Hand-over note after the visit to the oyster grower

The customer grows oysters at one small harbour berth and can't send someone out daily. Weed and worm settle on shells that stay under water, and shells left still grow together. He wants a moored, solar-powered oyster raft that works by itself: on a timetable it takes each lot out of the water to dry for a day, then puts it back, and tumbles the crop.

What he needs:
- Crop of 160 kg, in lots of no more than 40 kg. One worker of 90 kg (900 N) tends and harvests from the raft.
- The deck tilts by no more than 3 degrees when he steps from the middle to the edge.
- Berth 4.3 x 2.9 m. Low water leaves 2.8 m, and nothing may come within 0.5 m of the bottom.
- The quay crane takes 700 kg, raft empty.
- Latitude about 40 north, salt water, -10 to 40 °C. Winter running matters.
- Wind of 25 m/s with a current of 1 m/s. The mooring line can snatch with 6 kN, up to 60 degrees off line.
- A workboat lies alongside, so the sides need fendering. One hole from a boat mustn't sink the raft.
- 24 V, with a drive of 90 W. It must run two hours a day through four sunless days.
- Motor, controls and switches to IP66.
- The worker can stop it from either side of the moving crop.
- Wearing parts must be replaceable on the quay with hand tools.

We expect about five a year, each ordered by a single grower, so spares should be things that he can get from ordinary dealers.

Our shop is a general fabrication shop: machining, plate work, welding, woodwork, painting and an electronics bench. Foundries, moulders, galvanisers, rubber and plastics suppliers, rope makers and chandlers are within a day's drive.

**Design reasoning**

**Getting each lot into the air**

The crop must come out lot by lot, unattended, and be tumbled. A hoist that lifts everything at once carries 160 kg plus its baskets, and four baskets of 440 mm would stand 1.76 m above the deck. Four separate winches need four motors and four brakes. I choose an endless loop: two parallel chains carry cages down through a well and up over the deck. Full cages balance each other, so the motor only moves the difference. Four cages are the fewest that the 40 kg limit allows. Each is 1400 long and 440 in diameter, and they hang 1524 apart on chains of 120 links at 50.8 pitch.

At the top I weigh one large wheel a side against two small ones. The worst load is harvest, with two full cages rising against two empty: 2 x 40 x 9.81 = 785 N. On a 324 mm radius that is 254 N m; on an eight-tooth wheel, of 66.4 mm radius, it is 52. The two small wheels also give a level run, where a cage stands still on two polyethylene shoes while the worker opens its hatch. So small wheels at the top, and forty-tooth wheels at the bottom that hold the strands 647 apart.

**No shaft can cross at the top**

A cage on the level run sweeps through the line of the top wheels' axes, so each wheel gets its own 25 mm stub shaft, in two sealed ball bearings outside the cages' path. Something must still keep the two chains in phase. I put a head shaft lower down, inside the loop, in a fixed 120 mm tube. Passing cages clear the tube by 32 mm, and the drying cage by 98. The shaft is stainless hollow bar, 40 x 24. With the full 70 N m sent to the far side it twists 0.45 degrees, half a millimetre at the chain.

Friction and tumbling bring the 52 N m to an estimated 57. A friction limiter on the head shaft slips at 70. The 90 W worm gearmotor drives through 15 and 35 teeth, so at slip it gives 30 N m of the 70 it is rated for. The head shaft turns at 1.43 rpm and the chains run at 10 mm/s, so a quarter lap takes about 2.6 minutes.

A jam on one side sets the chain sizes:
- drive chain: 70 N m / 88.6 mm = 0.79 kN
- lift chain: 70 / 68.4 mm = 1.02 kN, against a working load of 1.03 for both
- carrying chain: 70 / 66.4 mm plus 0.375 preload = 1.43 kN, against 1.8, before any weight on its slack strand

The carrying chains have acetal plates on stainless pins. A 30 K frost shortens such a chain by about 20 mm, which would move the tail shaft by 10. A fixed tail would turn that into tension, so two springs push the tail down with 750 N each, at 2.3 N/mm. The shaft can sink by 100 mm, which takes up 3.3 % of chain wear.

Each cage turns on two trunnions on the chains' line, so no link has to bear a turning moment. Rollers 120 mm before and behind bear on the chains and turn the cage over once a lap. That is the tumbling.

**Two floats round a well**

The loop needs open water beneath it, which rules out a plain single hull. Two floats, 650 wide and 1930 between centres, leave 108 mm between a passing cage and a float. Each encloses about 1.2 m³, so both together carry three times the 780 kg of raft, crop and worker. Two bulkheads divide each float into three chambers.

A moulded float would be seamless, but ten a year don't earn a 3.6 m mould. I cut them from 2 mm 5052 sheet, roll and weld them. The four shells are 12.6 m² of sheet: 68 kg in aluminium, but 198 in steel. With a steel frame as well, the crane's limit is gone. The floats are bolted between the deck frame's bands, with shims that absorb welding shrinkage, so a holed one can be changed.

The deck frame is one weldment of laser-cut bands, sawn 100 x 50 box beams and channel joists. The two beams that carry the loop's frame, the ladder, bear about 355 kg with chains, cages and crop. As a central load over 1460 mm that is 28 MPa each. Decks are bought polypropylene grating. Every hold-down screw passes a 20 mm spacer in a 31 mm cell, which leaves 5.5 mm each way in the large panels, where the 1200 mm from middle to edge move 3.6 in 30 K.

**Sun, storage and stopping**

A flat roof of modules would cover the worker, so two stand along one edge at 53 degrees, which suits a winter sun at 40 north; slotted struts let them down to 45. One 32 V module sinks to about 27 V when hot, too little to charge a 24 V lead-acid bank. Two in series give 55 V hot and 88 V open in frost, inside a 100 V charge controller.

Motor, brake and contactor draw 5.2 A at full rating: 125 W, or 250 Wh in two hours. With standby I count 265. Half of the 2400 Wh bank lasts 4.5 days.

Three latching stop buttons, one on the control box and one on a post for each side deck, lie in series with the contactor's coil. Opening any of them cuts the motor and sets its brake. A timer board with its own clock starts the loop, and two proximity sensors at the right-hand shoe find the cages. Nothing electrical travels with them: the motor's and guard switch's cables are tied along the fixed cross tube. The modules' leads have a bight for the tilt, and the box door's leads twist beside its hinges.

**Building and mending it**

At five a year the mechanical pieces that I make come from sheet, bar, plate, spring wire and stock profile, without moulds or dies. Tail wheels and shoes are routed from polyethylene, top wheels are laser-cut from stainless plate and milled, and bearing housings are turned. Motor, sprockets, bearings, modules and batteries are bought.

The deck frame is welded first and the floats are bolted in. The ladder is built complete with shafts, wheels and chains, then lowered into the well with 15 mm of room a side, until its lugs rest on the beams. Packers and shims fill the gaps before the ladder's eight M12 bolts are tightened. It comes out the same way on the quay. Top-wheel cartridges come out whole, each on four bolts. Drive, decks and electrics follow, then the cages, which are laid into their carriers, and last the hoods and modules.

**Against the brief**

- Crop and lots: met, 4 x 40 kg.
- Drying and tumbling: met by the layout; tumbling with a real crop is to be tested. The right and left modules stand 1310 apart, so at noon about 330 of the drying cage's 1400 mm lie in shade. The parked rising cage's crown stands some 50 mm out of the water, with its crop below.
- Berth: met, 3.82 of 4.3 m long over mooring eyes and rub rail, and 2.82 of 2.9 m wide over the fenders.
- Depth: met. The lowest cage reaches 1.9 m below the surface with the take-up fully out; 2.3 is allowed.
- Tilt: met at the sides by calculation. 900 N at 1.2 m against some 41 kN m per radian is 1.5 degrees. At the ends, 1.85 m against some 43 is 2.2, and at a corner the two make 2.7 of the 3 allowed. That is too close for an estimate, and has to be worked out with the weighed raft's centre of gravity.
- Worker's load: 11 MPa in a crossbeam, but 900 x 585 / 4 / 930 mm³ = 142 in the longest joist, and some 25 more from the batteries; 6061-T6 yields at 240. The grating, over gaps of up to 585 mm, is to be proof-loaded.
- Crane: not shown yet. I estimated 530 kg, but a count piece by piece comes nearer 610. That leaves 90 for the fence, its gate and the fenders, so it must be weighed with them.
- Temperature: met for decks (3.6 of 5.5 mm) and take-up (10 of 20). Motor and controls must be ordered for -10 to 40 °C.
- Salt water: A4 fasteners and eight anodes are drawn; the anodes' life has to be worked out.
- Mooring: I estimate 2.4 kN steady. The M20 eyes are rated at 1200 kg, but only along the shank. Straight out, a 6 kN snatch can put 6000 x 1460 / 4 / 18 900 mm³ = 116 MPa in the notch beam, about all that 6061 bears beside a weld. Beam and eye need a full sum first; then the 6 kN snatch at 60 degrees is to be proof-loaded. Wind also puts some 750 N on each module, for which struts and sleepers are still to be calculated.
- Fendering: met with loose fenders. A rub rail runs round the deck, but the floats bulge 40 mm beyond it, so without fenders a boat alongside bears on their 2 mm skin. Four air fenders, 120 mm thick and 450 long, come with the raft. Two a side are tied with 6 mm line to the lifting pockets' pins, and hang at the floats' widest. They stay on while the raft is moored, since nobody may be aboard when a boat comes. Pressed to half, they still keep a boat 60 mm off; the berth leaves them 160 mm a side. The model doesn't have them, so they must be added to the parts list.
- One hole: buoyancy suffices, with 0.8 m³ left in that float; trim is to be tested.
- 24 V and 90 W: met. Four sunless days: met, 4.5 on half the bank; at -10 °C it is drawn deeper. In winter the 600 W of modules need less than an hour of full sun for a day's 265 Wh.
- IP66: the motor and the box's buttons are rated for it. For the stop stations, guard switch and sensors, IP67 or IP68 alone wouldn't cover jets, so they are ordered with IP66 as well. The drilled control box needs a hose test.
- Stops on both sides: met. Guarding: missed. The carrying chains run unguarded, so I rely on low speed, a warning sounder and hold-to-run jogging. These don't keep a hand out of the wheels: before release a fence must close off the loop, with a gate at the far deck whose switch lies in series with the stop buttons. Both stop posts stand over the well, and must end up on the worker's side of the fence. Its height and reach and the posts' new places have to be worked out, and its weight counts toward the crane's 700 kg. The model doesn't have the fence, its gate and its switch yet.
- Quay repair: met with the crane and hand tools, if a top wheel's cartridge is swapped whole, since its bearings are pressed on.
- Spares from ordinary dealers: met for bearings, seals, sprockets and drive chains. Missed for the carrying chains, which are made to order, and for the top and tail wheels, springs, guides and plastic bushes, which come from us. Will the grower accept that, if a first set comes with each raft?

The weakest spot is the carrying chain. In a one-sided jam, a full cage coming down in air, about 50 kg with its crop, adds 0.25 kN to the 1.43, and the next one, under water, an estimated 0.1. That makes 1.78 kN, which would pass the 1.5 of 5 mm plates by nearly a fifth. So the chain's plates are 6 mm thick, which gives 2 x 6 x 10 mm x 15 MPa = 1.8 kN. The carriers' grooves are cut 21.3 mm deep for them, and leave 4.7 mm of wall round the link's pins. Both ratings are my own figures, from 15 MPa in the chain's eyes, and its supplier has to confirm them. As a flat of the eight-tooth wheel passes, its lever shrinks to 61.3 mm and the jam pulls 1.87 kN, more than the 1.8. So he must also vouch for a short pull of 2 kN, or the limiter must come down to 65 N m. The lift chain carries 1.02 of its 1.03 kN, so the limiter's setting is checked on every raft: 70 N m is the most at which it may slip, and it must still lift a harvest.

design.py (build123d, millimetres) builds the pieces and their assembly, and ends with product, the parts list, where each made piece names the folder of its shop programs. Its other words: bodies: what moves as one, the first standing still; joins: how the copies of a body hold; joints: a tree, each at 0 in the pose drawn; loops: pins that close a linkage; couples: gears, screws, belts and cables; cables: drawn only; order: each copy with the way it comes from, and how far; show: about six seconds of the product at work; stands: false if it is held, hung or bolted down; mounted: what a wall, door or bench holds; slings: cloth or cord fast to two bodies; carries: the load of its use; yearly: how many are made in a year; spec: the ratings, loads, sizes and flows of such a product; drives: what moves each axis; tools: tool points with their payload. Part 1 of 6:

FILE: design.py
"""Solar oyster raft: two floats, two tilted modules, and a chain loop that carries mesh cages down through the water and up into the sun."""
import math

from build123d import *


# Heights count from the deck surface. u is the distance outward from the ladder's middle, along x.

# ---- Deck frame
DECK_L, DECK_W, DECK_T = 3700, 2400, 30
HALF_L, HALF_W = DECK_L / 2, DECK_W / 2
WELL_Y = 730  # half the well's width
BAND_T, BAND_H, END_BAND_H, NOTCH_BAND_H = 5, 180, 135, 100
BAY_W = HALF_W - WELL_Y - 2 * BAND_T  # between the outer and the inner band
BAY_Y = (HALF_W + WELL_Y) / 2
STRIP_H, STRIP_T, STRIP_L = 45, 5, 3640
BEAM_W, BEAM_H, BEAM_T, LADDER_BEAM_T = 50, 100, 4, 3
DRAIN_D, BEAM_DRAIN_Y, LIMBER_Y = 8, 680, 1170  # a beam drains through its floor into the well, and through its sides at both ends
END_BEAM_X, MAIN_BEAM_X, BOX_BEAM_X = -1800, 1400, 765
BEAM_XS = (END_BEAM_X, -MAIN_BEAM_X, BOX_BEAM_X, MAIN_BEAM_X)
JOIST_W, JOIST_H, JOIST_T = 50, 25, 3
SIDE_DECK_L, EYE_X = 1200, 1600
SCREW_STEP, BAY_SCREW_Y, MID_SCREW_Y = 160, 960, 320  # deck screws, across a bay and across the well; on the grating's grid, so that a panel can shrink or grow 5.5 at each
DISC_D, DISC_T = 50, 3  # each stands in an open cell of the grating, under a disc that spans the cell
DECK_SPACER_D = 20  # a spacer in the cell takes the pull of every screw that passes the grating
PAD_EYE_OFFSET, PAD_EYE_HOLES = 75, 80
POCKET_X, POCKET_W, POCKET_H, POCKET_T = 600, 160, 80, 4
POCKET_PIN_D, POCKET_PIN_Y, POCKET_PIN_Z = 12, 1192, -48  # for a hand loop; the raft is hoisted by the four lugs behind the pockets
HOIST_L, HOIST_H, HOIST_T, HOIST_R, HOIST_EYE, HOIST_EYE_D = 65, 80, 12, 27, (38, 50), 22  # a lug for a 2 t shackle
NOTCH_ROOT, NOTCH_MOUTH = (MAIN_BEAM_X + BEAM_W / 2, 50), (HALF_L, 550)  # the V between the floats
NOTCH_L = math.dist(NOTCH_ROOT, NOTCH_MOUTH)
NOTCH_ANGLE = math.degrees(math.atan2(NOTCH_MOUTH[1] - NOTCH_ROOT[1], NOTCH_MOUTH[0] - NOTCH_ROOT[0]))
END_EYE_Y, EYE_Z = 500, -105  # mooring eyes: two at the closed end, and one in the notch
EYE_D, EYE_SHANK, EYE_BORE, EYE_OUTER, EYE_RISE = 20, 130, 40, 72, 35  # the ring of DIN 580 M20, on a long shank
EYE_BLOCK_W, EYE_BLOCK_T = 50, HALF_L - BAND_T + END_BEAM_X - BEAM_W / 2  # an eye is bolted through a crossbeam and a block on each of its faces
DECK_NUT_D, DECK_NUT_L = 9, 15  # rivet nuts M6 in the frame, for sleepers, pad eyes, boxes and stop stations
SLOT_PLAY = 0.2
PILOT, CLEAR_4, CLEAR_6, CLEAR_8, CLEAR_10, CLEAR_12, CLEAR_20 = 5.2, 4.5, 6.6, 9, 10.5, 13, 21  # the pilot is for a 6.3 tapping screw
GRID_PITCH, GRID_HOLE = 40, 31

# ---- Floats
FLOAT_L, FLOAT_W, FLOAT_TOP, FLOAT_WIDEST, FLOAT_LEAN = 3600, 650, -DECK_T - BEAM_H, -450, 40  # a side curves inward by this angle to its neck
FLOAT_BOTTOM, BILGE_R, NECK_R, SKIN_T = -740, 200, 8, 2
BULKHEAD_X, BULKHEAD_T = 570, 2.5  # three chambers
RECESS_W, RECESS_TOP, RECESS_DEPTH = 375, -250, 90
RECESS_H, RECESS_R = 420, 6
FLOAT_BOLT_XS, FLOAT_BOLT_Z = (*range(305, 1526, 305), 1765), -190
INSERT_D, INSERT_L, INSERT_HEAD, INSERT_HEAD_T = 11, 22, 15, 1.5
FLOAT_SHIM_W, FLOAT_SHIM_L, FLOAT_SHIM_T = 18, 85, 3  # a float enters its bay with this much room a side, and each bolt is shimmed to suit
NECK_W = BAY_W - 2 * (FLOAT_SHIM_T + INSERT_HEAD_T)
BAND_HOLE, STRIP_HOLE = 12, 10  # the float bolts' holes allow for the shrinkage of both weldments
PLUG_XS, PLUG_D, PLUG_BOSS_D, PLUG_BOSS_H, SEAL_T = (-1060, 260, 1060), 20, 36, 14, 1  # a vented test plug M20 x 1.5 for each chamber, under an open cell of the deck

# ---- Rub rail
RAIL_H, RAIL_DEPTH, RAIL_WALL, RAIL_Z, RAIL_SINK_D = 76, 50, 8, -43, 25
MID_RAIL_END, CORNER_RAIL_START = 520, 690
MID_RAIL_SCREWS = (-478, -302, 0, 302, 478)
CORNER_RAIL_SCREWS = (755, *range(910, 1817, 302))
NOTCH_RAIL_SCREWS = (650, 925, 1175)
END_RAIL_SCREWS = (*(-y for y in NOTCH_RAIL_SCREWS), -325, 0, 325, *NOTCH_RAIL_SCREWS)

# ---- Solar modules: x across, y up the slope, z out of the glass
MODULE_L, MODULE_W, MODULE_T, MODULE_X, TILT = 1650, 992, 40, 1151, 53
LEAST_TILT = 45
FRAME_WALL, FRAME_LIP, FRAME_FLANGE, GLASS_TOP, GLASS_BOTTOM = 2, 11, 32, 2.5, 8
MODULE_EDGE = (-1220, 60)  # y and z of the lower front edge
CELL, CELL_PITCH, CELL_CORNER, CELL_COUNT = 152, 159, 7, (6, 10)
MOUNT_X, MOUNT_YS = 478, (300, 1250)  # the module's four 9 mm holes for M8
MRAIL, MRAIL_T, MRAIL_FROM, MRAIL_TO = 40, 4, -25, 1350
MRAIL_X, MRAIL_Z = MODULE_W / 2 + MRAIL_T + 0.5, -MODULE_T - MRAIL_T
BAR, BAR_T, BAR_MITRE, LOWER_BAR_Y, UPPER_BAR_Y = 40, 3, 35, 130, 850
LUG_W, LUG_REACH, LUG_T, LUG_HOLE = 36, 65, 8, 10.3
SLEEPER_X = MAIN_BEAM_X - MODULE_X  # from the module's middle
SLEEPER_T, SLEEPER_R, SLEEPER_FOOT, SLEEPER_WEB, SLEEPER_LUG_R, SLEEPER_FROM, SLEEPER_TO = 5, 8, 25, 36, 20, -1165, -740
STRUT_FOOT = (-770, 100)  # y and z of the clamp bolt
STRUT_W, STRUT_H, STRUT_T, STRUT_R, STRUT_END, STRUT_SLOT, TIE_D, TIE_T = 50, 25, 3, 4, 22, 10.5, 25, 2
KICK_L, KICK, KICK_T = 910, 30, 3  # the angle under a module's lower edge
STRAP_W, STRAP_T, STRAP_TWIST, STRAP_TAIL = 38, 2, 55, 500
SLING_ROLL_AT, SLING_ROLL_D, SLING_ROLL_L = (1490, -660), 60, 80
JOIST_XS = (0, *(s * x for s in (-1, 1) for x in (MODULE_X - SLEEPER_X, SIDE_DECK_L, EYE_X)))

# ---- Ladder
LADDER_X = -280
CAGE_L, CHAIN_U = 1400, 740
PLATE_T, PLATE_U = 8, 825  # the head plates' outer faces
LEG_W, LEG_D, LEG_T, LEG_Y, LEG_TOP = 80, 40, 3, 284, 290
LEG_BOTTOM = -1640
LEG_U = PLATE_U - PLATE_T - LEG_D / 2
RUNG_ZS, BRACE_W, BRACE_T, BRACE_RISE = (-240, -830, -1420), 40, 6, 520
KNEE_TOP, KNEE_FOOT = (LEG_Y, -285), (45, -835)  # the upper bay is braced by a V, clear of the spring
HEAD_Z, TOP_Z = 40, 353
TUBE_D, TUBE_T = 120, 3
TUBE_U = PLATE_U - PLATE_T / 2  # the cross tube ends halfway through each head plate and is welded inside that hole, clear of the bearing's screws
PLATE_BOTTOM, PLATE_WIDE, PLATE_STEP, PLATE_HALF, PLATE_SADDLE, EAR_IN, EAR_TOP = -215, 435, 50, 354, 266, 197, 412
PLATE_WINDOW, PLATE_WINDOW_Z, PLATE_WEB, PLATE_WEB_ANGLE = (270, 135), -120, 50, 50  # the opening under the tube, and the diagonal across it
PACKER_T, SHIM_T, SHIMS, SHIM_L = 12, 1.5, 2, 100  # the ladder is lowered with room for a packer and two shims a side, and shimmed to suit
LANDING_YS = (-385, 320)  # it is hoisted by four lugs, which land on its beams
LADDER_BEAM_U = PLATE_U + PACKER_T + SHIMS * SHIM_T
SLEEVE_D = 20  # sleeves keep the ladder's bolts from crushing its beams
LADDER_BOLT_YS, LADDER_BOLT_Z = (-220, -165, 165, 220), -DECK_T - BEAM_H / 2
CABLE_HOLE_Y, CABLE_HOLE_Z, CABLE_HOLE_D, GROMMET_BORE = 175, 0, 25, 19
TUBE_TIE_US, BUNDLE_R, BUNDLE_ANGLE = (650, 0, -650), 8.5, 232  # where two cables are tied to the cross tube
SENSOR_RISES, SENSOR_D, SENSOR_L, SENSOR_GAP = (56, 92), 18, 85, 6  # the cage sensor and the home sensor stand at the right shoe, so far above the chain
SENSOR_PLATE_W, SENSOR_PLATE_RISE, SOCKET_ROOM, SENSOR_CLIP_ASIDE = 88, 112, 22, 30
TAIL_PLATE_TOP, TAIL_NOSE, ANODE_Y, ANODE_Z, ANODE_SEAT = -1500, 70, 150, -1600, 10
TAIL_WINDOW, TAIL_WINDOW_D = (140, -1720), 100
TAKE_UP, TAKE_BACK = 100, 20  # the tail shaft can sink by 3.3 % of a chain's length, and rise in frost; chains are renewed at 3 %
GUIDE_TOP, GUIDE_L, GUIDE_BASE, GUIDE_SCREW_STEP, GUIDE_BEVEL = -170, 1380, 32, 630, 55
GUIDE_PLAY = 2  # between a carrier and the guide's rubbing strip
SHOE_FLAT, SHOE_RAMP, SHOE_BASE = 110, 20, -32  # the top cage dries on two shoes
SHOE_FROM, SHOE_TO = -180, 90  # their ramps begin deeper than a full cage sags
SHOE_BLOCK_L, SHOE_FLOOR, SHOE_LEAD, SHOE_POST_L = 100, 8, (6, 20), 190
SHOE_SCREWS = [(x, y) for x in (-28, 28) for y in (0, -20)]

# ---- Carrying chain, 50.8 pitch with the rollers and inner width of ANSI C2080
PITCH, ROLLER, CHAIN_INNER, CHAIN_PLATE, CHAIN_H, CHAIN_PIN, RIVET_H = 50.8, 15.88, 15.8, 6, 24, 10, 1.2
CHAIN_LINKS, CAGES, TAIL_TEETH = 120, 4, 40
TOP_TEETH, WHEEL_T, DISH_D, DISH_DEPTH = 8, 12, 90, 3
TOOTH_CHAMFER, TOOTH_CHAMFER_ANGLE = 3, 30  # teeth and blades taper, so that a chain that runs askew is led on
TOOTH_LEAD = TOOTH_CHAMFER / math.tan(math.radians(TOOTH_CHAMFER_ANGLE))
TOP_R, TAIL_R = (PITCH / 2 / math.sin(math.pi / n) for n in (TOP_TEETH, TAIL_TEETH))
TOP_Y = TAIL_R - TOP_R
STRAND = ((CHAIN_LINKS - TOP_TEETH / 2 - TAIL_TEETH / 2) * PITCH - 2 * TOP_Y) / 2
TAIL_Z = TOP_Z - STRAND
CAGE_Y = 90  # where the top cage stands on its run
STUB_D, STUB_JOURNAL, STUB_RELIEF, STUB_COLLAR, STUB_SPIGOT, STUB_END_U = 25, 25.01, 24.8, 32, 28, 932  # the two journals are 25 k5
BEARING_D, BEARING_W, BEARING_RING, BEARING_SEAT, BEARING_FLOAT = 52, 15, 33.6, 52.02, 0.5  # ball bearing 6205-2RS C3 in a seat 52 H7; the outer one floats
LIP_SEAL_W = 7  # shaft seals DIN 3760 close both ends of a housing, which is packed with grease
HOUSING_D, HOUSING_U, HOUSING_L, HOUSING_BORE, FLANGE_D, FLANGE_T, FLANGE_PCD = 70, 770, 120, 46, 112, 12, 92
CLIP_GROOVE, CLIP_GROOVE_W, CLIP_T, CLIP_B = 23.9, 1.3, 1.2, 3  # circlip DIN 471 25 x 1.2
CLIP_LUG, CLIP_WIDE, CLIP_HOLE, CLIP_GAP = 4.4, 4, 2, 4.2  # its lugs
TAIL_D, TAIL_END_U, ROD_D, ROD_L, ROD_THREADS = 30, PLATE_U + 0.5, 16, 1755, (600, 35)  # a rod is threaded at its top and its foot, and smooth under water
SPRING_D, SPRING_WIRE, SPRING_COILS, SPRING_FREE, SPRING_FITTED = 64, 6, 25, 540, 215  # each pushes its rod down with 750 N, 2.3 N a millimetre
SPRING_SEAT_D, SPRING_SEAT_T, SPRING_GUIDE_D, SPRING_SEAT_L, SPRING_RECESS = 68, 10, 48, 100, (27, 6)  # a spigot at each end keeps it straight
RUNG_HOLE, LINER_BORE, LINER_FLANGE, LINER_FLANGE_T, LINER_BARB, LINER_NOSE = 24, 18, 34, 4, 0.4, 4  # a bush snaps through each rung
SPOOL_D, SPOOL_FLANGE, SPOOL_U, SPOOL_L, SPOOL_PLAY = 56, 76, LEG_U + ROD_D / 2 + 0.5, 28, 2  # a spool on each end of the shaft runs in the plate's slot, with this room all round
ROD_WASHER_T = 3
CAP_D, CAP_T, CAP_THREAD, CAP_DRILL = 45, 3, 15, 17.5  # a cap on each end keeps the tail shaft in its spools
COLLAR_D, COLLAR_W = 45, 16  # set collar DIN 705 A 30
BUSH_D, BUSH_L, BUSH_BORE, BUSH_FLANGE, BUSH_FLANGE_T, BUSH_PCD = 60, 60, 30.4, 100, 15, 80
WEB_T, WEB_R, WINDOW_D, WINDOW_R, WINDOWS = 25, 295, 160, 185, 6  # a tail wheel inside its rim

# ---- Carriers and cages: x along the chain, y out of the loop, z along the cage
CARRIER_L, CARRIER_T, CARRIER_FOOT, CARRIER_TOP, CARRIER_BOLT_X, CARRIER_BOLT_Y, CARRIER_PILOT, PIN_SEAT = 84, 26, -10.5, 36, 22, 24, 5, 9.95
GROOVE_IN, GROOVE_OUT, GROOVE_DEPTH, LIP_L, LIP_Y, LIP_Z, LIP_R = -12.3, 13.2, 21.3, 20, -20, 10.5, 6
ROOF_L, ROOF_FLARE = 45, 40  # beyond its roof the groove opens, so that the next links can bend back by this angle
SEAT_DEPTH, SEAT_PLAY, SEAT_R, SEAT_LEAD = 8, 0.3, 3.5, 2  # the pocket that a trunnion's plate lies in, flush
TRUNNION_PLATE_L, TRUNNION_PLATE_W, TRUNNION_D, TRUNNION_SUNK, TRUNNION_FLOAT = 64, 30, 16, 2, 1  # a cage turns on two trunnions on the chains' line, so no link has to turn it
FLAG_T, FLAG_TIP, FLAG_BASE, COUNT_REACH, HOME_REACH = 2, 30, (10, 33), 70, 106  # the sensors' flags
CRANK_Y, CRANK, CRANK_ANGLE = 39, 12, 60  # a flag's tip stands outboard of the bolt heads
CAGE_D, CAGE_DROP, RIM_W, RIM_T = 440, 12, 55, 3  # a cage's axis lies CAGE_DROP inside the chain
END_T, SPOKES, SPOKE_W, END_HOLE, END_PITCH = 3, 6, 26, 17, 24
BOSS_D, BOSS_L, BOSS_BORE = 35, 35, 22  # the hub of a cage's end
CAGE_BUSH_D, CAGE_BUSH_BORE, CAGE_BUSH_FLANGE, CAGE_BUSH_T = 22.08, 16.3, 34, 5
ROLLER_ARM, ROLLER_D, ROLLER_BORE, ROLLER_L, ROLLER_GAP = 120, 32, 21, 62, 1  # a roller lies on each chain so far before and behind the trunnion, and reaches a top wheel while that still bears the carrier
MUDGUARD_T = 1.5
CAGE_BAR_W, CAGE_BAR_H, CAGE_BAR_T, CAGE_BARS = 30, 20, 2, 4
MESH_R, MESH_T, MESH_STRAND, MESH_PITCH, MESH_WIRES = 216.5, 1.5, 6, 24, 56
CAGE_BAR_R = math.sqrt((MESH_R - 2 * MESH_T) ** 2 - (CAGE_BAR_W / 2) ** 2)
CAGE_ANODE_R, CAGE_ANODE_ANGLE = 130, 60  # on a spoke of the right end
HATCH_L, HATCH_TUBE_D, HATCH_TUBE_T, HATCH_OFFSET, HATCH_WIRES, HATCH_OPEN = 1280, 12, 2, 12, 12, 110  # a tube lies over each upper bar, so far from its middle
HATCH_R = CAGE_D / 2  # the hatch's mesh lies between the rims, flush with them
HATCH_TIES, HATCH_TIE_STEP = 6, 10 * MESH_PITCH
RIB_ZS, RIB_T, RIB_H, RIB_HEEL = (18 * MESH_PITCH, 26 * MESH_PITCH), 4, 12, 20
KNUCKLE_D, KNUCKLE_BORE, KNUCKLE_L, KNUCKLE_PLAY = 20, 13, 36, 0.5
LATCH_PIN_D, LATCH_HOLE, LATCH_PIN_AT, LATCH_W, LATCH_GAP = 6, 6.2, (14, -13.5), 14, 1.5  # a pin lies so far outside and beside its tube

# ---- Drive, roller chain ISO 606 10B-1
DRIVE_PITCH, DRIVE_ROLLER, DRIVE_INNER, DRIVE_PLATE, DRIVE_H, DRIVE_PIN, TOOTH_T = 15.875, 10.16, 9.65, 1.6, 14.7, 5.08, 9.1
PINION_TEETH, DRIVE_TEETH, LIFT_TEETH, STUB_TEETH, DRIVE_LINKS, LIFT_LINKS = 15, 35, 27, 27, 56, 80
HEAD_D, HEAD_BORE, HEAD_LEFT_U, HEAD_RIGHT_U, LIFT_U, DRIVE_U = 40, 24, 1007, 940, 905, 957
SLIDER_D, SLIDER_HUB, SLIDER_W, SLIDER_BORE, SLIDER_TEETH = 51, 42, 20, 16, 12  # a lift chain bends round its slider as round a wheel of twelve teeth
SLIDER_ALONG, SLIDER_OUT, SLIDER_SLOT = 215, 118, (100, 160)  # from the head shaft toward the top wheel, and off that line; the slot takes up two pitches
BRACKET_W, BRACKET_H, BRACKET_T, BRACKET_R, BRACKET_END = 70, 50, 4, 6, 20
HEAD_KEY, LIMITER_KEY, STUB_KEY = (12, 8, 32, 5), (12, 8, 56, 5), (8, 7, 25, 4)  # DIN 6885 A: width, height, length, depth in the shaft
LIFT_KEY_U, LIMITER_KEY_U, STUB_KEY_U = 918, 971, 915
UNIT_BOLTS, UNIT_FLANGE, UNIT_FLANGE_T = 102, 130, 16  # flanged bearing unit of size 208
UNIT_RING_R, UNIT_SCREW_Z, UNIT_SCREWS = 25.9, 43, (60, 180)  # its inner ring and two set screws
MOTOR_Y, GEARBOX_U, GEARBOX_W, GEARBOX_FEET = -240, 990, 85, (56, 80)
FOOT_DROP, FOOT_BACK, GEARBOX_TOP = 85, 60, 62  # from the output's axis to the foot, to the face toward the head shaft, and to the top
MOTOR_Z = PLATE_T - DECK_T + FOOT_DROP
BED_FROM, BED_TO, BED_YS, BED_SLOT = 845, 1118, (-352, -180), 16
JACK_AT, JACK_W, JACK_H, JACK_T, JACK_L = (1010, -175), 40, 30, 12, 40  # u and y of the lug whose screw holds the gearmotor against its chain
SWITCH_AT, SWITCH_HOLES, SWITCH_T, MAGNET_Z = (940, -338), 60, 13, 12  # guard switch, u and y, and its magnet in the hood
HOOD_T, HOOD_L, GUARD_L = 2, 272, 122
HOOD_LINE = ((-360, -20), (-360, 436), (-225, 436), (140, 120), (140, -20))
HOOD_POSTS, POST_D = ((-175, 250), (-95, 165), (122, 108)), 20
TRAY_FLOOR, TRAY_TOP = -105, -22  # trays close the hoods from below

# ---- Electrics
BOX_AT, BOX_SIZE, BOX_WALL, BOX_FOOT = (1040, 100), (300, 250, 390), 2, 30
BOX_SCREWS, BOX_JOIST_OFFSET = (240, 120), 10  # the box's joists lie so far off its bolts, clear of the notch eye's block
GLANDS = ((960, 80), (1120, 120), (1080, 120), (1000, 80), (1040, 120), (1120, 80), (1080, 80))  # each over an open cell of the deck
PANEL_W, PANEL_H, PANEL_T, PANEL_HOLES, PANEL_OFF = 270, 340, 4, (246, 316), 12
CHARGER_X, CHARGER_Y, CHARGER_W, CHARGER_DEPTH, CHARGER_HOLES = -10, 112, 131, 60, 117
DIN_X, DIN_Y, DIN_L, DIN_HOLES = -18, -24, 220, 208  # DIN rail EN 60715 35 x 7.5; 40 are free between breakers and charge controller
BREAKER_XS, CONTACTOR_X, TERMINALS_X, LINK_X, BREAKER_H, CONTACTOR_H = (-106, -88, -70, -52), -15, 42, 77, 82, 76
BOARD_W, BOARD_H, BOARD_T, BOARD_AT, BOARD_OFF, STANDOFF_D = 210, 72, 1.6, (0, -131), 10, 4.2
BOARD_HOLES = [(x, y) for x in (-100, 0, 100) for y in (-31, 31)]
BOARD_TERMINALS = {"drive": (-66, 28), "control": (-30, 28), "coil": (-14, 28), "stop": (14, 28), "motor": (-66, 0), "cage sensor": (-16, -28), "home sensor": (16, -28),
                   "guard": (82, 28), "buttons": (40, 28), "near station": (43, -28), "far station": (75, -28), "sounder": (65, 28)}
WIRE_Y, UNDER_Z = 95, -160  # wires run before the panel at this y, and cables under the beams at this height
CABLE_CLIP_XS, CABLE_CLIP_OFF = {-1: (-915, -610, -305, 305, 610), 1: (610,)}, 9  # clips under the floats' bolts carry the leads of the left module and the stop stations
STATION_SIZE, STATION_HOLES, STATION_EAR_T, STATION_Z, STATION_STEP = (170, 68, 64), 220, 4, 700, 55  # stop and jog buttons for each side deck
STATION_POST, STATION_POST_T, STATION_POST_L, STATION_YS, POST_TIE_ZS = 40, 2, 870, (-435, 705), (150, 450)  # their posts stand on the right ladder beam, beyond the cages' ends
COIL_AT, COIL_R, COIL_CELL = (1370, 130), 80, (1280, 80)  # spare battery lead on the deck, and where it goes below
SHUNT_AT, SHUNT_HOLES = (119, DIN_Y), 76
BATTERY_XS, BATTERY_Y, CASE_SIZE, CASE_WALL, CASE_EARS = (1200, 920), 460, (220, 400, 225), 3, 440
BATTERY_SIZE, TERMINAL_Y = (175, 330, 215), 130  # the plus post is at -y and the minus post at +y
TERMINAL_LUG_T, TERMINAL_LUG_L, LOCK_T, FUSE_OFFSET, FUSE_W = 2, 26, 2, 30, 23

BASE = (Align.CENTER, Align.CENTER, Align.MIN)
TOP = (Align.CENTER, Align.CENTER, Align.MAX)
CORNER = (Align.MIN, Align.MIN)


# ================================================================ Shared features
def holes(points, d):
    """Round holes at these points, to be subtracted from a sketch."""
    return Sketch([Pos(*p) * Face(Wire.make_circle(d / 2)) for p in points])


def outline(*points):
    """A face through these corners, counter-clockwise, however they are listed."""
    turn = sum(a[0] * b[1] - a[1] * b[0] for a, b in zip(points, points[1:] + points[:1]))
    return Face(Wire.make_polygon(points if turn > 0 else points[::-1]))


def turned(*points):
    """A solid of revolution about z through corners (radius, z)."""
    return Solid.revolve(Plane.XZ * outline(*points), 360, Axis.Z)


def polar(r, degrees, centre=(0, 0)):
    return (centre[0] + r * math.cos(math.radians(degrees)), centre[1] + r * math.sin(math.radians(degrees)))


def grid(width, height):
    return [(i * width / 2, j * height / 2) for i in (-1, 1) for j in (-1, 1)]


def box_section(w, h, wall, length):
    """A length of box section along z, about its middle."""
    with BuildPart() as tube:
        with BuildSketch():
            Rectangle(w, h)
            Rectangle(w - 2 * wall, h - 2 * wall, mode=Mode.SUBTRACT)
        extrude(amount=length / 2, both=True)
    return tube.part


def angle_section(leg, wall, length):
    """A length of equal angle along z, about its middle, with its heel on the axis."""
    with BuildPart() as angle:
        with BuildSketch():
            Rectangle(leg, wall, align=CORNER)
            Rectangle(wall, leg, align=CORNER)
        extrude(amount=length / 2, both=True)
    return angle.part


def ring(outer, bore, length):
    with BuildPart() as part:
        with BuildSketch():
            Circle(outer / 2)
            Circle(bore / 2, mode=Mode.SUBTRACT)
        extrude(amount=length)
    return part.part


def drilled(at, along, d, depth):
    """The room that a drill leaves, to be subtracted."""
    return Solid.make_cylinder(d / 2, depth, Plane(origin=at, z_dir=along))


# ================================================================ Deck frame
BOTH_BOLT_XS = [s * x for s in (-1, 1) for x in FLOAT_BOLT_XS]
BAY_SCREWS, WELL_SCREWS = [BAY_SCREW_Y + k * SCREW_STEP for k in (-1, 0, 1)], [-MID_SCREW_Y, MID_SCREW_Y]
BOX_BEAM_SCREW_X = round(BOX_BEAM_X / GRID_PITCH) * GRID_PITCH
PAD_EYE_SCREWS = (PAD_EYE_OFFSET - PAD_EYE_HOLES / 2, PAD_EYE_OFFSET + PAD_EYE_HOLES / 2)
JOIST_SCREWS = [y - BAY_Y for y in BAY_SCREWS]
CROSS_JOIST_X, CROSS_JOIST_L = (BOX_BEAM_X + MAIN_BEAM_X) / 2, MAIN_BEAM_X - BOX_BEAM_X - BEAM_W
BOX_FOOT_XS, BOX_FOOT_YS = ([middle + s * span / 2 for s in (-1, 1)] for middle, span in zip(BOX_AT, BOX_SCREWS))
CASE_EAR_YS = [BATTERY_Y + s * CASE_EARS / 2 for s in (-1, 1)]
JOISTS = {"plain": (BAY_W, JOIST_SCREWS, ()), "sleeper": (BAY_W, (), JOIST_SCREWS), "eye": (BAY_W, JOIST_SCREWS[::2], PAD_EYE_SCREWS),  # length, pilot holes, rivet nuts
          "battery": (CROSS_JOIST_L, (), [x - CROSS_JOIST_X for x in BATTERY_XS]), "box": (CROSS_JOIST_L, (), [x - CROSS_JOIST_X for x in BOX_FOOT_XS], BOX_JOIST_OFFSET)}
POCKET_L = BAY_W + BAND_T
POCKET_SCREWS = [y - BAND_T / 2 for y in JOIST_SCREWS[::2]]


def make_side_band():
    with BuildPart() as band:
        with BuildSketch():
            with Locations((0, -DECK_T - BAND_H / 2)):
                Rectangle(DECK_L, BAND_H)
            with Locations((-POCKET_X, -DECK_T), (POCKET_X, -DECK_T)):
                Rectangle(POCKET_W + 2 * SLOT_PLAY, 2 * (POCKET_H + SLOT_PLAY), mode=Mode.SUBTRACT)
            add(holes([(x, FLOAT_BOLT_Z) for x in BOTH_BOLT_XS], BAND_HOLE), mode=Mode.SUBTRACT)
            add(holes([(x, RAIL_Z) for x in (*MID_RAIL_SCREWS, *(s * x for s in (-1, 1) for x in CORNER_RAIL_SCREWS))], PILOT), mode=Mode.SUBTRACT)
        extrude(amount=BAND_T)
    return band.part


def make_inner_band():
    with BuildPart() as band:
        with BuildSketch():
            with Locations((0, -DECK_T - BAND_H / 2)):
                Rectangle(DECK_L - 2 * BAND_T, BAND_H)
            with Locations(*[(x, -DECK_T) for x in BEAM_XS]):  # the crossbeams drop in here
                Rectangle(BEAM_W + 2 * SLOT_PLAY, 2 * BEAM_H, mode=Mode.SUBTRACT)
            add(holes([(x, FLOAT_BOLT_Z) for x in BOTH_BOLT_XS], BAND_HOLE), mode=Mode.SUBTRACT)
        extrude(amount=BAND_T)
    return band.part


def make_end_band():
    with BuildPart() as band:
        with BuildSketch():
            with Locations((0, -DECK_T - END_BAND_H / 2)):
                Rectangle(DECK_W - 2 * BAND_T, END_BAND_H)
            add(holes([(y, RAIL_Z) for y in END_RAIL_SCREWS], PILOT), mode=Mode.SUBTRACT)
            add(holes([(s * END_EYE_Y, EYE_Z) for s in (-1, 1)], CLEAR_20), mode=Mode.SUBTRACT)
        extrude(amount=BAND_T)
    return band.part


def make_short_band():
    with BuildPart() as band:
        with BuildSketch():
            with Locations((NOTCH_MOUTH[1], -DECK_T - END_BAND_H)):
                Rectangle(HALF_W - BAND_T - NOTCH_MOUTH[1], END_BAND_H, align=CORNER)
            add(holes([(y, RAIL_Z) for y in NOTCH_RAIL_SCREWS], PILOT), mode=Mode.SUBTRACT)
        extrude(amount=BAND_T)
    return band.part


def make_notch_band():
    """Flat bar, mitred to the crossbeam at one end and to the short band at the other."""
    slope = math.tan(math.radians(NOTCH_ANGLE))
    with BuildPart() as band:
        extrude(outline((0, 0), (NOTCH_L, 0), (NOTCH_L - BAND_T / slope, BAND_T), (BAND_T * slope, BAND_T)), NOTCH_BAND_H / 2, both=True)
    return band.part


def make_clamp_strip():
    with BuildPart() as strip:
        with BuildSketch():
            Rectangle(STRIP_L, STRIP_H)
            add(holes([(x, 0) for x in BOTH_BOLT_XS], STRIP_HOLE), mode=Mode.SUBTRACT)
        extrude(amount=STRIP_T)
    return strip.part


EYE_HOLE = EYE_Z + DECK_T + BEAM_H / 2
FAR_SCREWS = [-y for y in BAY_SCREWS]
CROSSBEAMS = {"plain": (WELL_SCREWS, (), (), BOX_BEAM_SCREW_X - BOX_BEAM_X), "sleeper": (FAR_SCREWS, BAY_SCREWS, ()),  # pilot holes, rivet nuts, mooring eyes
              "end": (WELL_SCREWS, (), (-END_EYE_Y, END_EYE_Y)), "notch": (WELL_SCREWS + FAR_SCREWS, BAY_SCREWS, (0,))}
LIMBER_HOLE = BEAM_T + DRAIN_D / 2 + 0.5 - BEAM_H / 2


def crossbeam(pilots, nuts, eyes, aside=0):
    with BuildPart() as beam:
        add(box_section(BEAM_W, BEAM_H, BEAM_T, DECK_W - 2 * BAND_T))
        add([drilled((aside, BEAM_H / 2, z), (0, -1, 0), DECK_NUT_D if z in nuts else PILOT, BEAM_T) for z in (*pilots, *nuts)], mode=Mode.SUBTRACT)
        for z in eyes:
            add(drilled((BEAM_W / 2, EYE_HOLE, z), (-1, 0, 0), CLEAR_20, BEAM_W), mode=Mode.SUBTRACT)
        for s in (-1, 1):
            add(drilled((0, -BEAM_H / 2, s * BEAM_DRAIN_Y), (0, 1, 0), DRAIN_D, BEAM_T), mode=Mode.SUBTRACT)
            add(drilled((BEAM_W / 2, LIMBER_HOLE, s * LIMBER_Y), (-1, 0, 0), DRAIN_D, BEAM_W), mode=Mode.SUBTRACT)
    return beam.part


def make_crossbeam():
    return crossbeam(*CROSSBEAMS["plain"])


def make_sleeper_beam():
    return crossbeam(*CROSSBEAMS["sleeper"])


def make_end_beam():
    return crossbeam(*CROSSBEAMS["end"])


def make_notch_beam():
    return crossbeam(*CROSSBEAMS["notch"])


def make_eye_block():
    with BuildPart() as block:
        Box(EYE_BLOCK_W, BEAM_H, EYE_BLOCK_T, align=TOP)
        add(drilled((0, EYE_HOLE, 0), (0, 0, -1), CLEAR_20, EYE_BLOCK_T), mode=Mode.SUBTRACT)
    return block.part


def make_lifting_lug():
    """Welded by its edge at x = 0: in line with a pocket's wall, or on a head plate."""
    with BuildPart() as lug:
        with BuildSketch() as blank:
            Rectangle(HOIST_L, HOIST_H, align=CORNER)
            fillet(blank.vertices().group_by(Axis.X)[-1].sort_by(Axis.Y)[-1], HOIST_R)
            add(holes([HOIST_EYE], HOIST_EYE_D), mode=Mode.SUBTRACT)
        extrude(amount=HOIST_T / 2, both=True)
    return lug.part


def make_deck_nut():
    with BuildPart() as nut:
        add(turned((3, 0), (DECK_NUT_D / 2, 0), (DECK_NUT_D / 2, 1 - DECK_NUT_L), (DECK_NUT_D / 2 - 0.5, -DECK_NUT_L), (3, -DECK_NUT_L)))
    return nut.part


def make_ladder_beam():
    with BuildPart() as beam:
        add(box_section(BEAM_W, BEAM_H, LADDER_BEAM_T, 2 * WELL_Y))
        add([drilled((BEAM_W / 2, 0, z), (-1, 0, 0), SLEEVE_D, BEAM_W) for z in LADDER_BOLT_YS], mode=Mode.SUBTRACT)
        add([drilled((0, -BEAM_H / 2, s * BEAM_DRAIN_Y), (0, 1, 0), DRAIN_D, LADDER_BEAM_T) for s in (-1, 1)], mode=Mode.SUBTRACT)
    return beam.part


STATION_SCREWS = [(s * STATION_HOLES / 2, 0) for s in (-1, 1)]
STATION_POST_HOLES = [(1.25 * DRAIN_D, DRAIN_D), *((DECK_T + STATION_Z + z, DECK_NUT_D) for z, _ in STATION_SCREWS)]  # height and diameter


def make_station_post():
    with BuildPart() as upright:
        add(Pos(0, 0, STATION_POST_L / 2) * box_section(STATION_POST, STATION_POST, STATION_POST_T, STATION_POST_L))
        add([drilled((STATION_POST / 2, 0, z), (-1, 0, 0), d, STATION_POST_T) for z, d in STATION_POST_HOLES], mode=Mode.SUBTRACT)
    return upright.part


def make_post_cap():
    inside = STATION_POST - 2 * STATION_POST_T
    with BuildPart() as cap:
        Box(STATION_POST, STATION_POST, 5, align=BASE)
        chamfer(cap.edges().group_by(Axis.Z)[-1], 2)
        Box(inside, inside, 14, align=TOP)
        chamfer(cap.edges().group_by(Axis.Z)[0], 1)
        Box(inside - 5, inside - 5, 14, align=TOP, mode=Mode.SUBTRACT)
    return cap.part


def make_post_tie():
    """A cable tie round a post and its station's cable."""
    half = STATION_POST / 2
    bundle = outline(*both_sides([(-half, half), (half, half), (half + 6.5, 2)]))
    with BuildPart() as tie:
        with BuildSketch():
            offset(bundle, 1.5)
            add(bundle, mode=Mode.SUBTRACT)
        extrude(amount=4, both=True)
    return tie.part


def make_beam_sleeve():
    return ring(SLEEVE_D, CLEAR_12, BEAM_W)


SHIM_Y = sum(LADDER_BOLT_YS[2:]) / 2


def ladder_packing(thickness):
    """It is dropped over two of the ladder's bolts before they are tightened."""
    with BuildPart() as shim:
        with BuildSketch():
            RectangleRounded(SHIM_L, BEAM_H - 4, 5)
            with Locations(*[(y - SHIM_Y, -BEAM_H / 2) for y in LADDER_BOLT_YS[2:]]):
                SlotCenterToCenter(BEAM_H, CLEAR_12, rotation=90, mode=Mode.SUBTRACT)
        extrude(amount=thickness)
    return shim.part


def make_ladder_shim():
    return ladder_packing(SHIM_T)


def make_ladder_packer():
    return ladder_packing(PACKER_T)


def joist(length, pilots, nuts, aside=0):
    """Channel with its back on the axis and its flanges toward +y."""
    with BuildPart() as channel:
        with BuildSketch():
            Rectangle(JOIST_W, JOIST_H, align=(Align.CENTER, Align.MIN))
            with Locations((0, JOIST_T)):
                Rectangle(JOIST_W - 2 * JOIST_T, JOIST_H, align=(Align.CENTER, Align.MIN), mode=Mode.SUBTRACT)
        extrude(amount=length / 2, both=True)
        for z in (*pilots, *nuts):
            add(drilled((aside, 0, z), (0, 1, 0), DECK_NUT_D if z in nuts else PILOT, JOIST_T), mode=Mode.SUBTRACT)
    return channel.part


def make_joist():
    return joist(*JOISTS["plain"])


def make_sleeper_joist():
    return joist(*JOISTS["sleeper"])


def make_eye_joist():
    return joist(*JOISTS["eye"])


def make_battery_joist():
    return joist(*JOISTS["battery"])


def make_box_joist():
    return joist(*JOISTS["box"])


def make_lifting_pocket():
    with BuildPart() as pocket:
        add(box_section(POCKET_W, POCKET_H, POCKET_T, POCKET_L))
        add([drilled((GRID_PITCH / 2, POCKET_H / 2, z), (0, -1, 0), PILOT, POCKET_T) for z in POCKET_SCREWS], mode=Mode.SUBTRACT)
    return pocket.part


def make_pocket_pin():
    with BuildPart() as pin:
        Cylinder(POCKET_PIN_D / 2, POCKET_W - 2 * POCKET_T)
    return pin.part


def make_pull_loop():
    """A loop of light webbing, tied round a pocket's pin."""
    with BuildPart() as loop:
        with BuildSketch():
            with Locations((28, 0)):
                SlotCenterToCenter(56, POCKET_PIN_D + STRAP_T)
                SlotCenterToCenter(56, POCKET_PIN_D, mode=Mode.SUBTRACT)
        extrude(amount=15, both=True)
    return loop.part


FOOT_SCREWS = [(GEARBOX_U + GEARBOX_W / 2 + u, MOTOR_Y + y) for u, y in grid(*GEARBOX_FEET)]
SWITCH_SCREWS = [(SWITCH_AT[0] + s * SWITCH_HOLES / 2, SWITCH_AT[1]) for s in (-1, 1)]


def make_drive_bed():
    with BuildPart() as bed:
        with BuildSketch():
            with Locations((BED_FROM, BED_YS[0])):
                Rectangle(BED_TO - BED_FROM, BED_YS[1] - BED_YS[0], align=CORNER)
            with Locations((JACK_AT[0], BED_YS[1])):  # a tab for the jack lug
                RectangleRounded(JACK_W + 12, 2 * (JACK_AT[1] + JACK_T + 5 - BED_YS[1]), 4)
            with Locations(*FOOT_SCREWS):  # the gearmotor slides here to tension its chain
                SlotCenterToCenter(BED_SLOT, CLEAR_8, rotation=90, mode=Mode.SUBTRACT)
            add(holes(SWITCH_SCREWS, 4), mode=Mode.SUBTRACT)
        extrude(amount=PLATE_T)
    return bed.part


def make_jack_lug():
    with BuildPart() as lug:
        Box(JACK_W, JACK_H, JACK_T, align=BASE)
        add(drilled((0, 0, 0), (0, 0, 1), 8, JACK_T), mode=Mode.SUBTRACT)  # M8
    return lug.part


# ================================================================ Floats, decks and rub rail
FLOAT_KNEE = FLOAT_WIDEST + FLOAT_W / 2 * math.tan(math.radians(FLOAT_LEAN / 2))
FLOAT_SHOULDER = FLOAT_KNEE + (FLOAT_W - NECK_W) / 2 / math.tan(math.radians(FLOAT_LEAN))
FLOAT_LINE = ((0, FLOAT_BOTTOM), (FLOAT_W / 2, FLOAT_BOTTOM), (FLOAT_W / 2, FLOAT_KNEE), (NECK_W / 2, FLOAT_SHOULDER), (NECK_W / 2, FLOAT_TOP - SKIN_T))
FLOAT_RADII = (BILGE_R, FLOAT_W / 2, NECK_R)


def float_section(inset=0):
    """A float's cross-section below its lid, so far inside the skin's outer face."""
    with BuildSketch() as section:
        add(outline(*FLOAT_LINE[1:], *((-y, z) for y, z in reversed(FLOAT_LINE[1:]))))
        for (_, z), radius in zip(FLOAT_LINE[1:], FLOAT_RADII):
            fillet(section.vertices().filter_by_position(Axis.Y, z - 0.1, z + 0.1), radius)
        if inset:
            offset(amount=-inset)
            with Locations((0, FLOAT_TOP - SKIN_T)):
                Rectangle(NECK_W - 2 * inset, 2 * inset, align=(Align.CENTER, Align.MAX))
    return section.sketch


def make_float_shell():
    """Half a float's skin, from the keel's seam up to the lid."""
    with BuildPart() as shell:
        with BuildSketch(Plane.YZ):
            add(float_section())
            add(float_section(SKIN_T), mode=Mode.SUBTRACT)
            split(bisect_by=Plane.YZ)
        extrude(amount=FLOAT_L / 2, both=True)
        add([drilled((x, NECK_W / 2, FLOAT_BOLT_Z), (0, -1, 0), INSERT_D, SKIN_T) for x in BOTH_BOLT_XS], mode=Mode.SUBTRACT)
    return shell.part


LID_SEAM_X = BULKHEAD_X + BULKHEAD_T / 2


def chamber_lid(start, end, plug):
    """Each chamber has its own lid; two meet on a bulkhead's edge, and one seam from above joins all three."""
    with BuildPart() as lid:
        with BuildSketch():
            with Locations(((start + end) / 2, 0)):
                Rectangle(end - start, NECK_W)
            add(holes([(plug, 0)], PLUG_D + 2), mode=Mode.SUBTRACT)
        extrude(amount=SKIN_T)
    return lid.part


def make_float_lid():
    return chamber_lid(-LID_SEAM_X, LID_SEAM_X, PLUG_XS[1])


def make_end_lid():
    return chamber_lid(LID_SEAM_X, FLOAT_L / 2, PLUG_XS[2])


def make_bulkhead():
    with BuildPart() as bulkhead:
        extrude(float_section(SKIN_T + SLOT_PLAY), BULKHEAD_T, dir=(0, 0, 1))
    return bulkhead.part


def make_float_end():
    with BuildPart() as end:
        add(make_bulkhead())
        with Locations((0, RECESS_TOP - RECESS_H / 2)):
            Box(RECESS_W, RECESS_H, 2 * BULKHEAD_T, mode=Mode.SUBTRACT)
    return end.part


def recess_plan(inset=0):
    """The recess behind a float's end plate, seen from above; its back is on y = 0."""
    with BuildSketch() as plan:
        with Locations((0, inset)):
            Rectangle(RECESS_W + 2 * (SKIN_T - inset), RECESS_DEPTH - inset, align=(Align.CENTER, Align.MIN))
        fillet(plan.vertices().group_by(Axis.Y)[0], RECESS_R + SKIN_T - inset)
    return plan.sketch


def make_recess_wall():
    with BuildPart() as wall:
        with BuildSketch():
            add(recess_plan())
            add(recess_plan(SKIN_T), mode=Mode.SUBTRACT)
        extrude(amount=RECESS_H)
    return wall.part


def make_recess_shelf():
    with BuildPart() as shelf:
        extrude(recess_plan(), SKIN_T)
    return shelf.part


def make_plug_boss():
    return ring(PLUG_BOSS_D, PLUG_D, PLUG_BOSS_H)


def make_float_insert():
    with BuildPart() as insert:
        add(turned((4, INSERT_HEAD_T), (INSERT_HEAD / 2, INSERT_HEAD_T), (INSERT_HEAD / 2, 0), (INSERT_D / 2, 0), (INSERT_D / 2, 1 - INSERT_L), (INSERT_D / 2 - 1, -INSERT_L),
                   (0, -INSERT_L), (0, 2 - INSERT_L), (4, 2 - INSERT_L)))
    return insert.part


def make_float_shim():
    """Lies between an insert's head and the band; its tail reaches above the lid, to be held while the bolt goes in."""
    with BuildPart() as shim:
        with BuildSketch():
            with Locations((0, (FLOAT_SHIM_L - FLOAT_SHIM_W) / 2)):
                SlotOverall(FLOAT_SHIM_L, FLOAT_SHIM_W, rotation=90)
            Circle(STRIP_HOLE / 2, mode=Mode.SUBTRACT)
        extrude(amount=FLOAT_SHIM_T)
    return shim.part

def make_test_plug():
    with BuildPart() as plug:
        Cylinder(PLUG_D / 2, 12, align=TOP)
        Cylinder(13, 8, align=BASE)
        add(Pos(0, 0, 2) * hexagon(10, 6), mode=Mode.SUBTRACT)
    return plug.part


def within(corners, x, y):
    sides = zip(corners, corners[1:] + corners[:1])
    return sum((ay > y) != (by > y) and x < ax + (y - ay) * (bx - ax) / (by - ay) for (ax, ay), (bx, by) in sides) % 2 == 1


def grating(corners, first=(0, 0)):
    """A panel of moulded grating, sawn to its corners, with a cell at first."""
    reach, steps = GRID_HOLE + 6, range(-round(HALF_L / GRID_PITCH), round(HALF_L / GRID_PITCH))
    cells = [(first[0] + GRID_PITCH * i, first[1] + GRID_PITCH * j) for i in steps for j in steps]
    cells = [(x, y) for x, y in cells if all(within(corners, x + a, y + b) for a, b in grid(reach, reach))]  # those that the saw cuts through are left out
    cell = Wire.make_rect(GRID_HOLE, GRID_HOLE)
    with BuildPart() as panel:
        extrude(Pos(0, 0, -DECK_T / 2) * Face(outline(*corners).outer_wire(), [Pos(*p) * cell for p in cells]), DECK_T, dir=(0, 0, 1), clean=False)
    return panel.part


def both_sides(points):
    return [*points, *((x, -y) for x, y in reversed(points))]


def make_side_deck():
    half = (HALF_W - WELL_Y) / 2
    return grating(both_sides([(-SIDE_DECK_L / 2, half), (SIDE_DECK_L / 2, half)]), (GRID_PITCH / 2, BAY_SCREW_Y - BAY_Y))


def make_drive_deck():
    return grating(both_sides([(-HALF_L, HALF_W), (-SIDE_DECK_L, HALF_W), (-SIDE_DECK_L, WELL_Y), (-MAIN_BEAM_X, WELL_Y)]))


def make_notch_deck():
    return grating(both_sides([NOTCH_ROOT, NOTCH_MOUTH, (HALF_L, HALF_W), (SIDE_DECK_L, HALF_W), (SIDE_DECK_L, WELL_Y), (BOX_BEAM_X - BEAM_W / 2, WELL_Y)]))


def make_deck_disc():
    with BuildPart() as disc:
        add(ring(DISC_D, CLEAR_6, DISC_T))
        chamfer(disc.edges().group_by(Axis.Z)[-1].sort_by(SortBy.RADIUS)[-1], DISC_T / 2)
    return disc.part


def make_deck_spacer():
    return ring(DECK_SPACER_D, CLEAR_6, DECK_T)


def rail_section(inset=0):
    """The D section: its back on x = 0, its nose toward +x."""
    r, centre = RAIL_H / 2 - inset, RAIL_DEPTH - RAIL_H / 2
    with BuildSketch() as section:
        with BuildLine():
            Polyline((centre, r), (inset, r), (inset, -r), (centre, -r))
            ThreePointArc((centre, -r), (centre + r, 0), (centre, r))
        make_face()
    return section.sketch


RAILS = {"mid": (-MID_RAIL_END, MID_RAIL_END, (0, 0), MID_RAIL_SCREWS),  # from, to, mitres at both ends, screws
         "corner": (CORNER_RAIL_START, HALF_L, (0, 45), CORNER_RAIL_SCREWS),
         "short": (NOTCH_MOUTH[1] + 10, HALF_W, (0, 45), NOTCH_RAIL_SCREWS),
         "end": (-HALF_W, HALF_W, (-45, 45), END_RAIL_SCREWS)}


def rub_rail(start, end, mitres, screws):
    with BuildPart() as rail:
        with BuildSketch(Plane.XY.offset(start - RAIL_H)):
            add(rail_section())
            add(rail_section(RAIL_WALL), mode=Mode.SUBTRACT)
        extrude(amount=end - start + 2 * RAIL_H)
        for z, mitre, keep in ((start, mitres[0], Keep.TOP), (end, mitres[1], Keep.BOTTOM)):
            split(bisect_by=Plane(origin=(0, 0, z), z_dir=(-math.tan(math.radians(mitre)), 0, 1)), keep=keep)
        add([drilled((RAIL_DEPTH, 0, z), (-1, 0, 0), RAIL_SINK_D, RAIL_DEPTH / 2) for z in screws], mode=Mode.SUBTRACT)
        add([drilled((0, 0, z), (1, 0, 0), CLEAR_6, RAIL_WALL) for z in screws], mode=Mode.SUBTRACT)
    return rail.part


def make_mid_rail():
    return rub_rail(*RAILS["mid"])


def make_corner_rail():
    return rub_rail(*RAILS["corner"])


def make_short_rail():
    return rub_rail(*RAILS["short"])


def make_end_rail():
    return rub_rail(*RAILS["end"])


def make_mooring_eye():
    """Its ring lies level, so that a line stays in the ring's plane as the raft yaws."""
    with BuildPart() as eye:
        Cylinder(EYE_D / 2, EYE_SHANK, align=TOP)
        Cone(EYE_D, 0.8 * EYE_D, 14, align=BASE)
        with Locations((0, 0, EYE_RISE)):
            Torus((EYE_OUTER + EYE_BORE) / 4, (EYE_OUTER - EYE_BORE) / 4, rotation=(90, 0, 0))
    return eye.part


def make_pad_eye():
    with BuildPart() as pad:
        with BuildSketch():
            SlotCenterToCenter(PAD_EYE_HOLES, 24)
            Ellipse(26, 33)
            add(holes([(s * PAD_EYE_HOLES / 2, 0) for s in (-1, 1)], CLEAR_6), mode=Mode.SUBTRACT)
        extrude(amount=5)
        with BuildLine(Plane.YZ):
            FilletPolyline((-24, 5), (-24, 30), (24, 30), (24, 5), radius=4.5)
        with BuildSketch(Plane.XY.offset(5)):
            with Locations((0, -24)):
                Circle(4)
        sweep()
    return pad.part


# ================================================================ Solar modules and their supports
def on_module(up, out, tilt=TILT):
    """y and z of a point so far up a module's slope and so far out of its glass; a lower tilt swings it about the hinge."""
    y, z = polar(out, TILT + 90, polar(up, TILT, MODULE_EDGE))
    if tilt == TILT:
        return y, z
    return polar(math.dist((y, z), HINGE), math.degrees(math.atan2(z - HINGE[1], y - HINGE[0])) + tilt - TILT, HINGE)


HINGE_AT = (LOWER_BAR_Y - BAR / 2 - LUG_REACH, MRAIL_Z - BAR + LUG_W / 2)
STRUT_AT = (UPPER_BAR_Y, MRAIL_Z - BAR - LUG_REACH)
HINGE, STRUT_TOP = on_module(*HINGE_AT), on_module(*STRUT_AT)
STRUT_L = math.dist(STRUT_TOP, STRUT_FOOT)
STRUT_TRAVEL = STRUT_L - math.dist(on_module(*STRUT_AT, LEAST_TILT), STRUT_FOOT)
STRUT_ANGLE = math.degrees(math.atan2(STRUT_TOP[1] - STRUT_FOOT[1], STRUT_TOP[0] - STRUT_FOOT[0]))
MOUNT_HOLES = [(s * MOUNT_X, y) for s in (-1, 1) for y in MOUNT_YS]
JUNCTION_Y = MODULE_L - 150


def slab(margin, top, bottom):
    """A layer of a module, so far inside its outline and between these depths."""
    with BuildPart() as layer:
        with Locations((0, MODULE_L / 2, -top)):
            Box(MODULE_W - 2 * margin, MODULE_L - 2 * margin, bottom - top, align=TOP)
    return layer.part


def make_module_frame():
    """Its groove holds the laminate, and its flange the four bolts."""
    with BuildPart() as frame:
        add(slab(0, 0, MODULE_T))
        add([slab(FRAME_LIP, 0, MODULE_T - FRAME_WALL), slab(FRAME_FLANGE, 0, MODULE_T)], mode=Mode.SUBTRACT)
        add([slab(FRAME_WALL, GLASS_TOP - 1, GLASS_BOTTOM + 1), slab(FRAME_WALL, GLASS_BOTTOM + 1 + FRAME_WALL, MODULE_T - FRAME_WALL)], mode=Mode.SUBTRACT)
        add([drilled((x, y, -MODULE_T), (0, 0, 1), CLEAR_8, FRAME_WALL) for x, y in MOUNT_HOLES], mode=Mode.SUBTRACT)
    return frame.part


def make_module_seal():
    with BuildPart() as seal:
        add(slab(FRAME_WALL, GLASS_TOP - 1, GLASS_BOTTOM + 1))
        add([slab(FRAME_LIP, 0, MODULE_T), make_module_laminate()], mode=Mode.SUBTRACT)
    return seal.part


def make_module_laminate():
    return slab(FRAME_WALL + 2, GLASS_TOP, GLASS_BOTTOM)


def make_module_cells():
    with BuildPart() as cell:
        with BuildSketch(Plane.XY.offset(-GLASS_TOP)) as wafer:
            Rectangle(CELL, CELL)
            chamfer(wafer.vertices(), CELL_CORNER)
        extrude(amount=0.6)
    return Part([Pos(0, MODULE_L / 2) * p * cell.part.solid() for p in GridLocations(CELL_PITCH, CELL_PITCH, *CELL_COUNT)])


def make_junction_box():
    with BuildPart() as box:
        with BuildSketch(Plane.XY.offset(-GLASS_BOTTOM)):
            with Locations((0, JUNCTION_Y)):
                RectangleRounded(115, 100, 8)
        extrude(amount=-24)
    return box.part


MRAIL_MID = (MRAIL_FROM + MRAIL_TO) / 2
MRAIL_HOLES = [y - MRAIL_MID for y in MOUNT_YS]


def module_rail(hand):
    with BuildPart() as rail:
        add(angle_section(MRAIL, MRAIL_T, MRAIL_TO - MRAIL_FROM))
        add([drilled((MRAIL_X - MOUNT_X, 0, hand * z), (0, 1, 0), CLEAR_8, MRAIL_T) for z in MRAIL_HOLES], mode=Mode.SUBTRACT)
    return rail.part


def make_left_module_rail():
    return module_rail(-1)


def make_right_module_rail():
    return module_rail(1)


BAR_END = MRAIL_X - BAR / 2 * math.tan(math.radians(BAR_MITRE))


def make_module_bar():
    """Its -x face lies on the two rails, and its ends are cut back behind them."""
    with BuildPart() as bar:
        add(box_section(BAR, BAR, BAR_T, 2 * MRAIL_X + BAR))
        for s in (-1, 1):
            split(bisect_by=Plane(origin=(0, 0, s * BAR_END), z_dir=(math.tan(math.radians(BAR_MITRE)), 0, s)), keep=Keep.BOTTOM)
    return bar.part


def make_hinge_lug():
    with BuildPart() as lug:
        with BuildSketch():
            Circle(LUG_W / 2)
            Rectangle(LUG_REACH, LUG_W, align=(Align.MIN, Align.CENTER))
            Circle(LUG_HOLE / 2, mode=Mode.SUBTRACT)
        extrude(amount=LUG_T)
    return lug.part


SLEEPER_SCREWS = [-y for y in reversed(BAY_SCREWS)]
SLEEPER_BEND, PIVOT_HOLE = SLEEPER_R + SLEEPER_T, 8.5


def sleeper_web():
    """The upright of a sleeper, from the end of its bend upward, with the hinge's and the strut's lug."""
    with BuildSketch() as web:
        with Locations((SLEEPER_FROM, SLEEPER_BEND)):
            Rectangle(SLEEPER_TO - SLEEPER_FROM, SLEEPER_WEB - SLEEPER_BEND, align=CORNER)
        for (y, z), d in ((HINGE, PIVOT_HOLE), (STRUT_FOOT, STRUT_SLOT)):
            with Locations((y, z)):
                Circle(SLEEPER_LUG_R)
                Rectangle(2 * SLEEPER_LUG_R, z - SLEEPER_BEND, align=(Align.CENTER, Align.MAX))
                Circle(d / 2, mode=Mode.SUBTRACT)
    return web.sketch


def make_sleeper():
    """Bent from plate: the foot lies on the deck, and the web stands at -x."""
    heel = -SLEEPER_FOOT - SLEEPER_T
    with BuildPart() as sleeper:
        with BuildSketch(Plane.XZ.offset(-SLEEPER_TO)):
            with Locations((heel + SLEEPER_BEND, SLEEPER_BEND)):
                Circle(SLEEPER_BEND)
                Circle(SLEEPER_R, mode=Mode.SUBTRACT)
                Rectangle(SLEEPER_BEND, SLEEPER_BEND, align=(Align.MAX, Align.MAX), mode=Mode.INTERSECT)
            with Locations((heel + SLEEPER_BEND, 0)):
                Rectangle(2 * SLEEPER_FOOT - SLEEPER_R, SLEEPER_T, align=CORNER)
        extrude(amount=SLEEPER_TO - SLEEPER_FROM)
        extrude(Plane.YZ.offset(heel) * sleeper_web(), SLEEPER_T)
        add([drilled((0, y, 0), (0, 0, 1), CLEAR_6, SLEEPER_T) for y in SLEEPER_SCREWS], mode=Mode.SUBTRACT)
    return sleeper.part


def strut_holes():
    """The pivot's hole, and the slot in which the clamp bolt sets the tilt."""
    with BuildSketch() as cut:
        with Locations((STRUT_TRAVEL / 2, 0)):
            SlotCenterToCenter(STRUT_TRAVEL, STRUT_SLOT)
        with Locations((STRUT_L, 0)):
            Circle(PIVOT_HOLE / 2)
    return cut.sketch


def bent_channel(width, height, wall, radius, start, end, openings):
    """A channel along x, with its web on z = 0."""
    with BuildPart() as channel:
        with BuildSketch(Plane.YZ.offset(start)):
            with Locations((0, height)):
                RectangleRounded(width, 2 * height, radius + wall)
                RectangleRounded(width - 2 * wall, 2 * (height - wall), radius, mode=Mode.SUBTRACT)
                Rectangle(width, height, align=(Align.CENTER, Align.MIN), mode=Mode.SUBTRACT)
        extrude(amount=end - start)
        extrude(openings, wall, mode=Mode.SUBTRACT)
    return channel.part
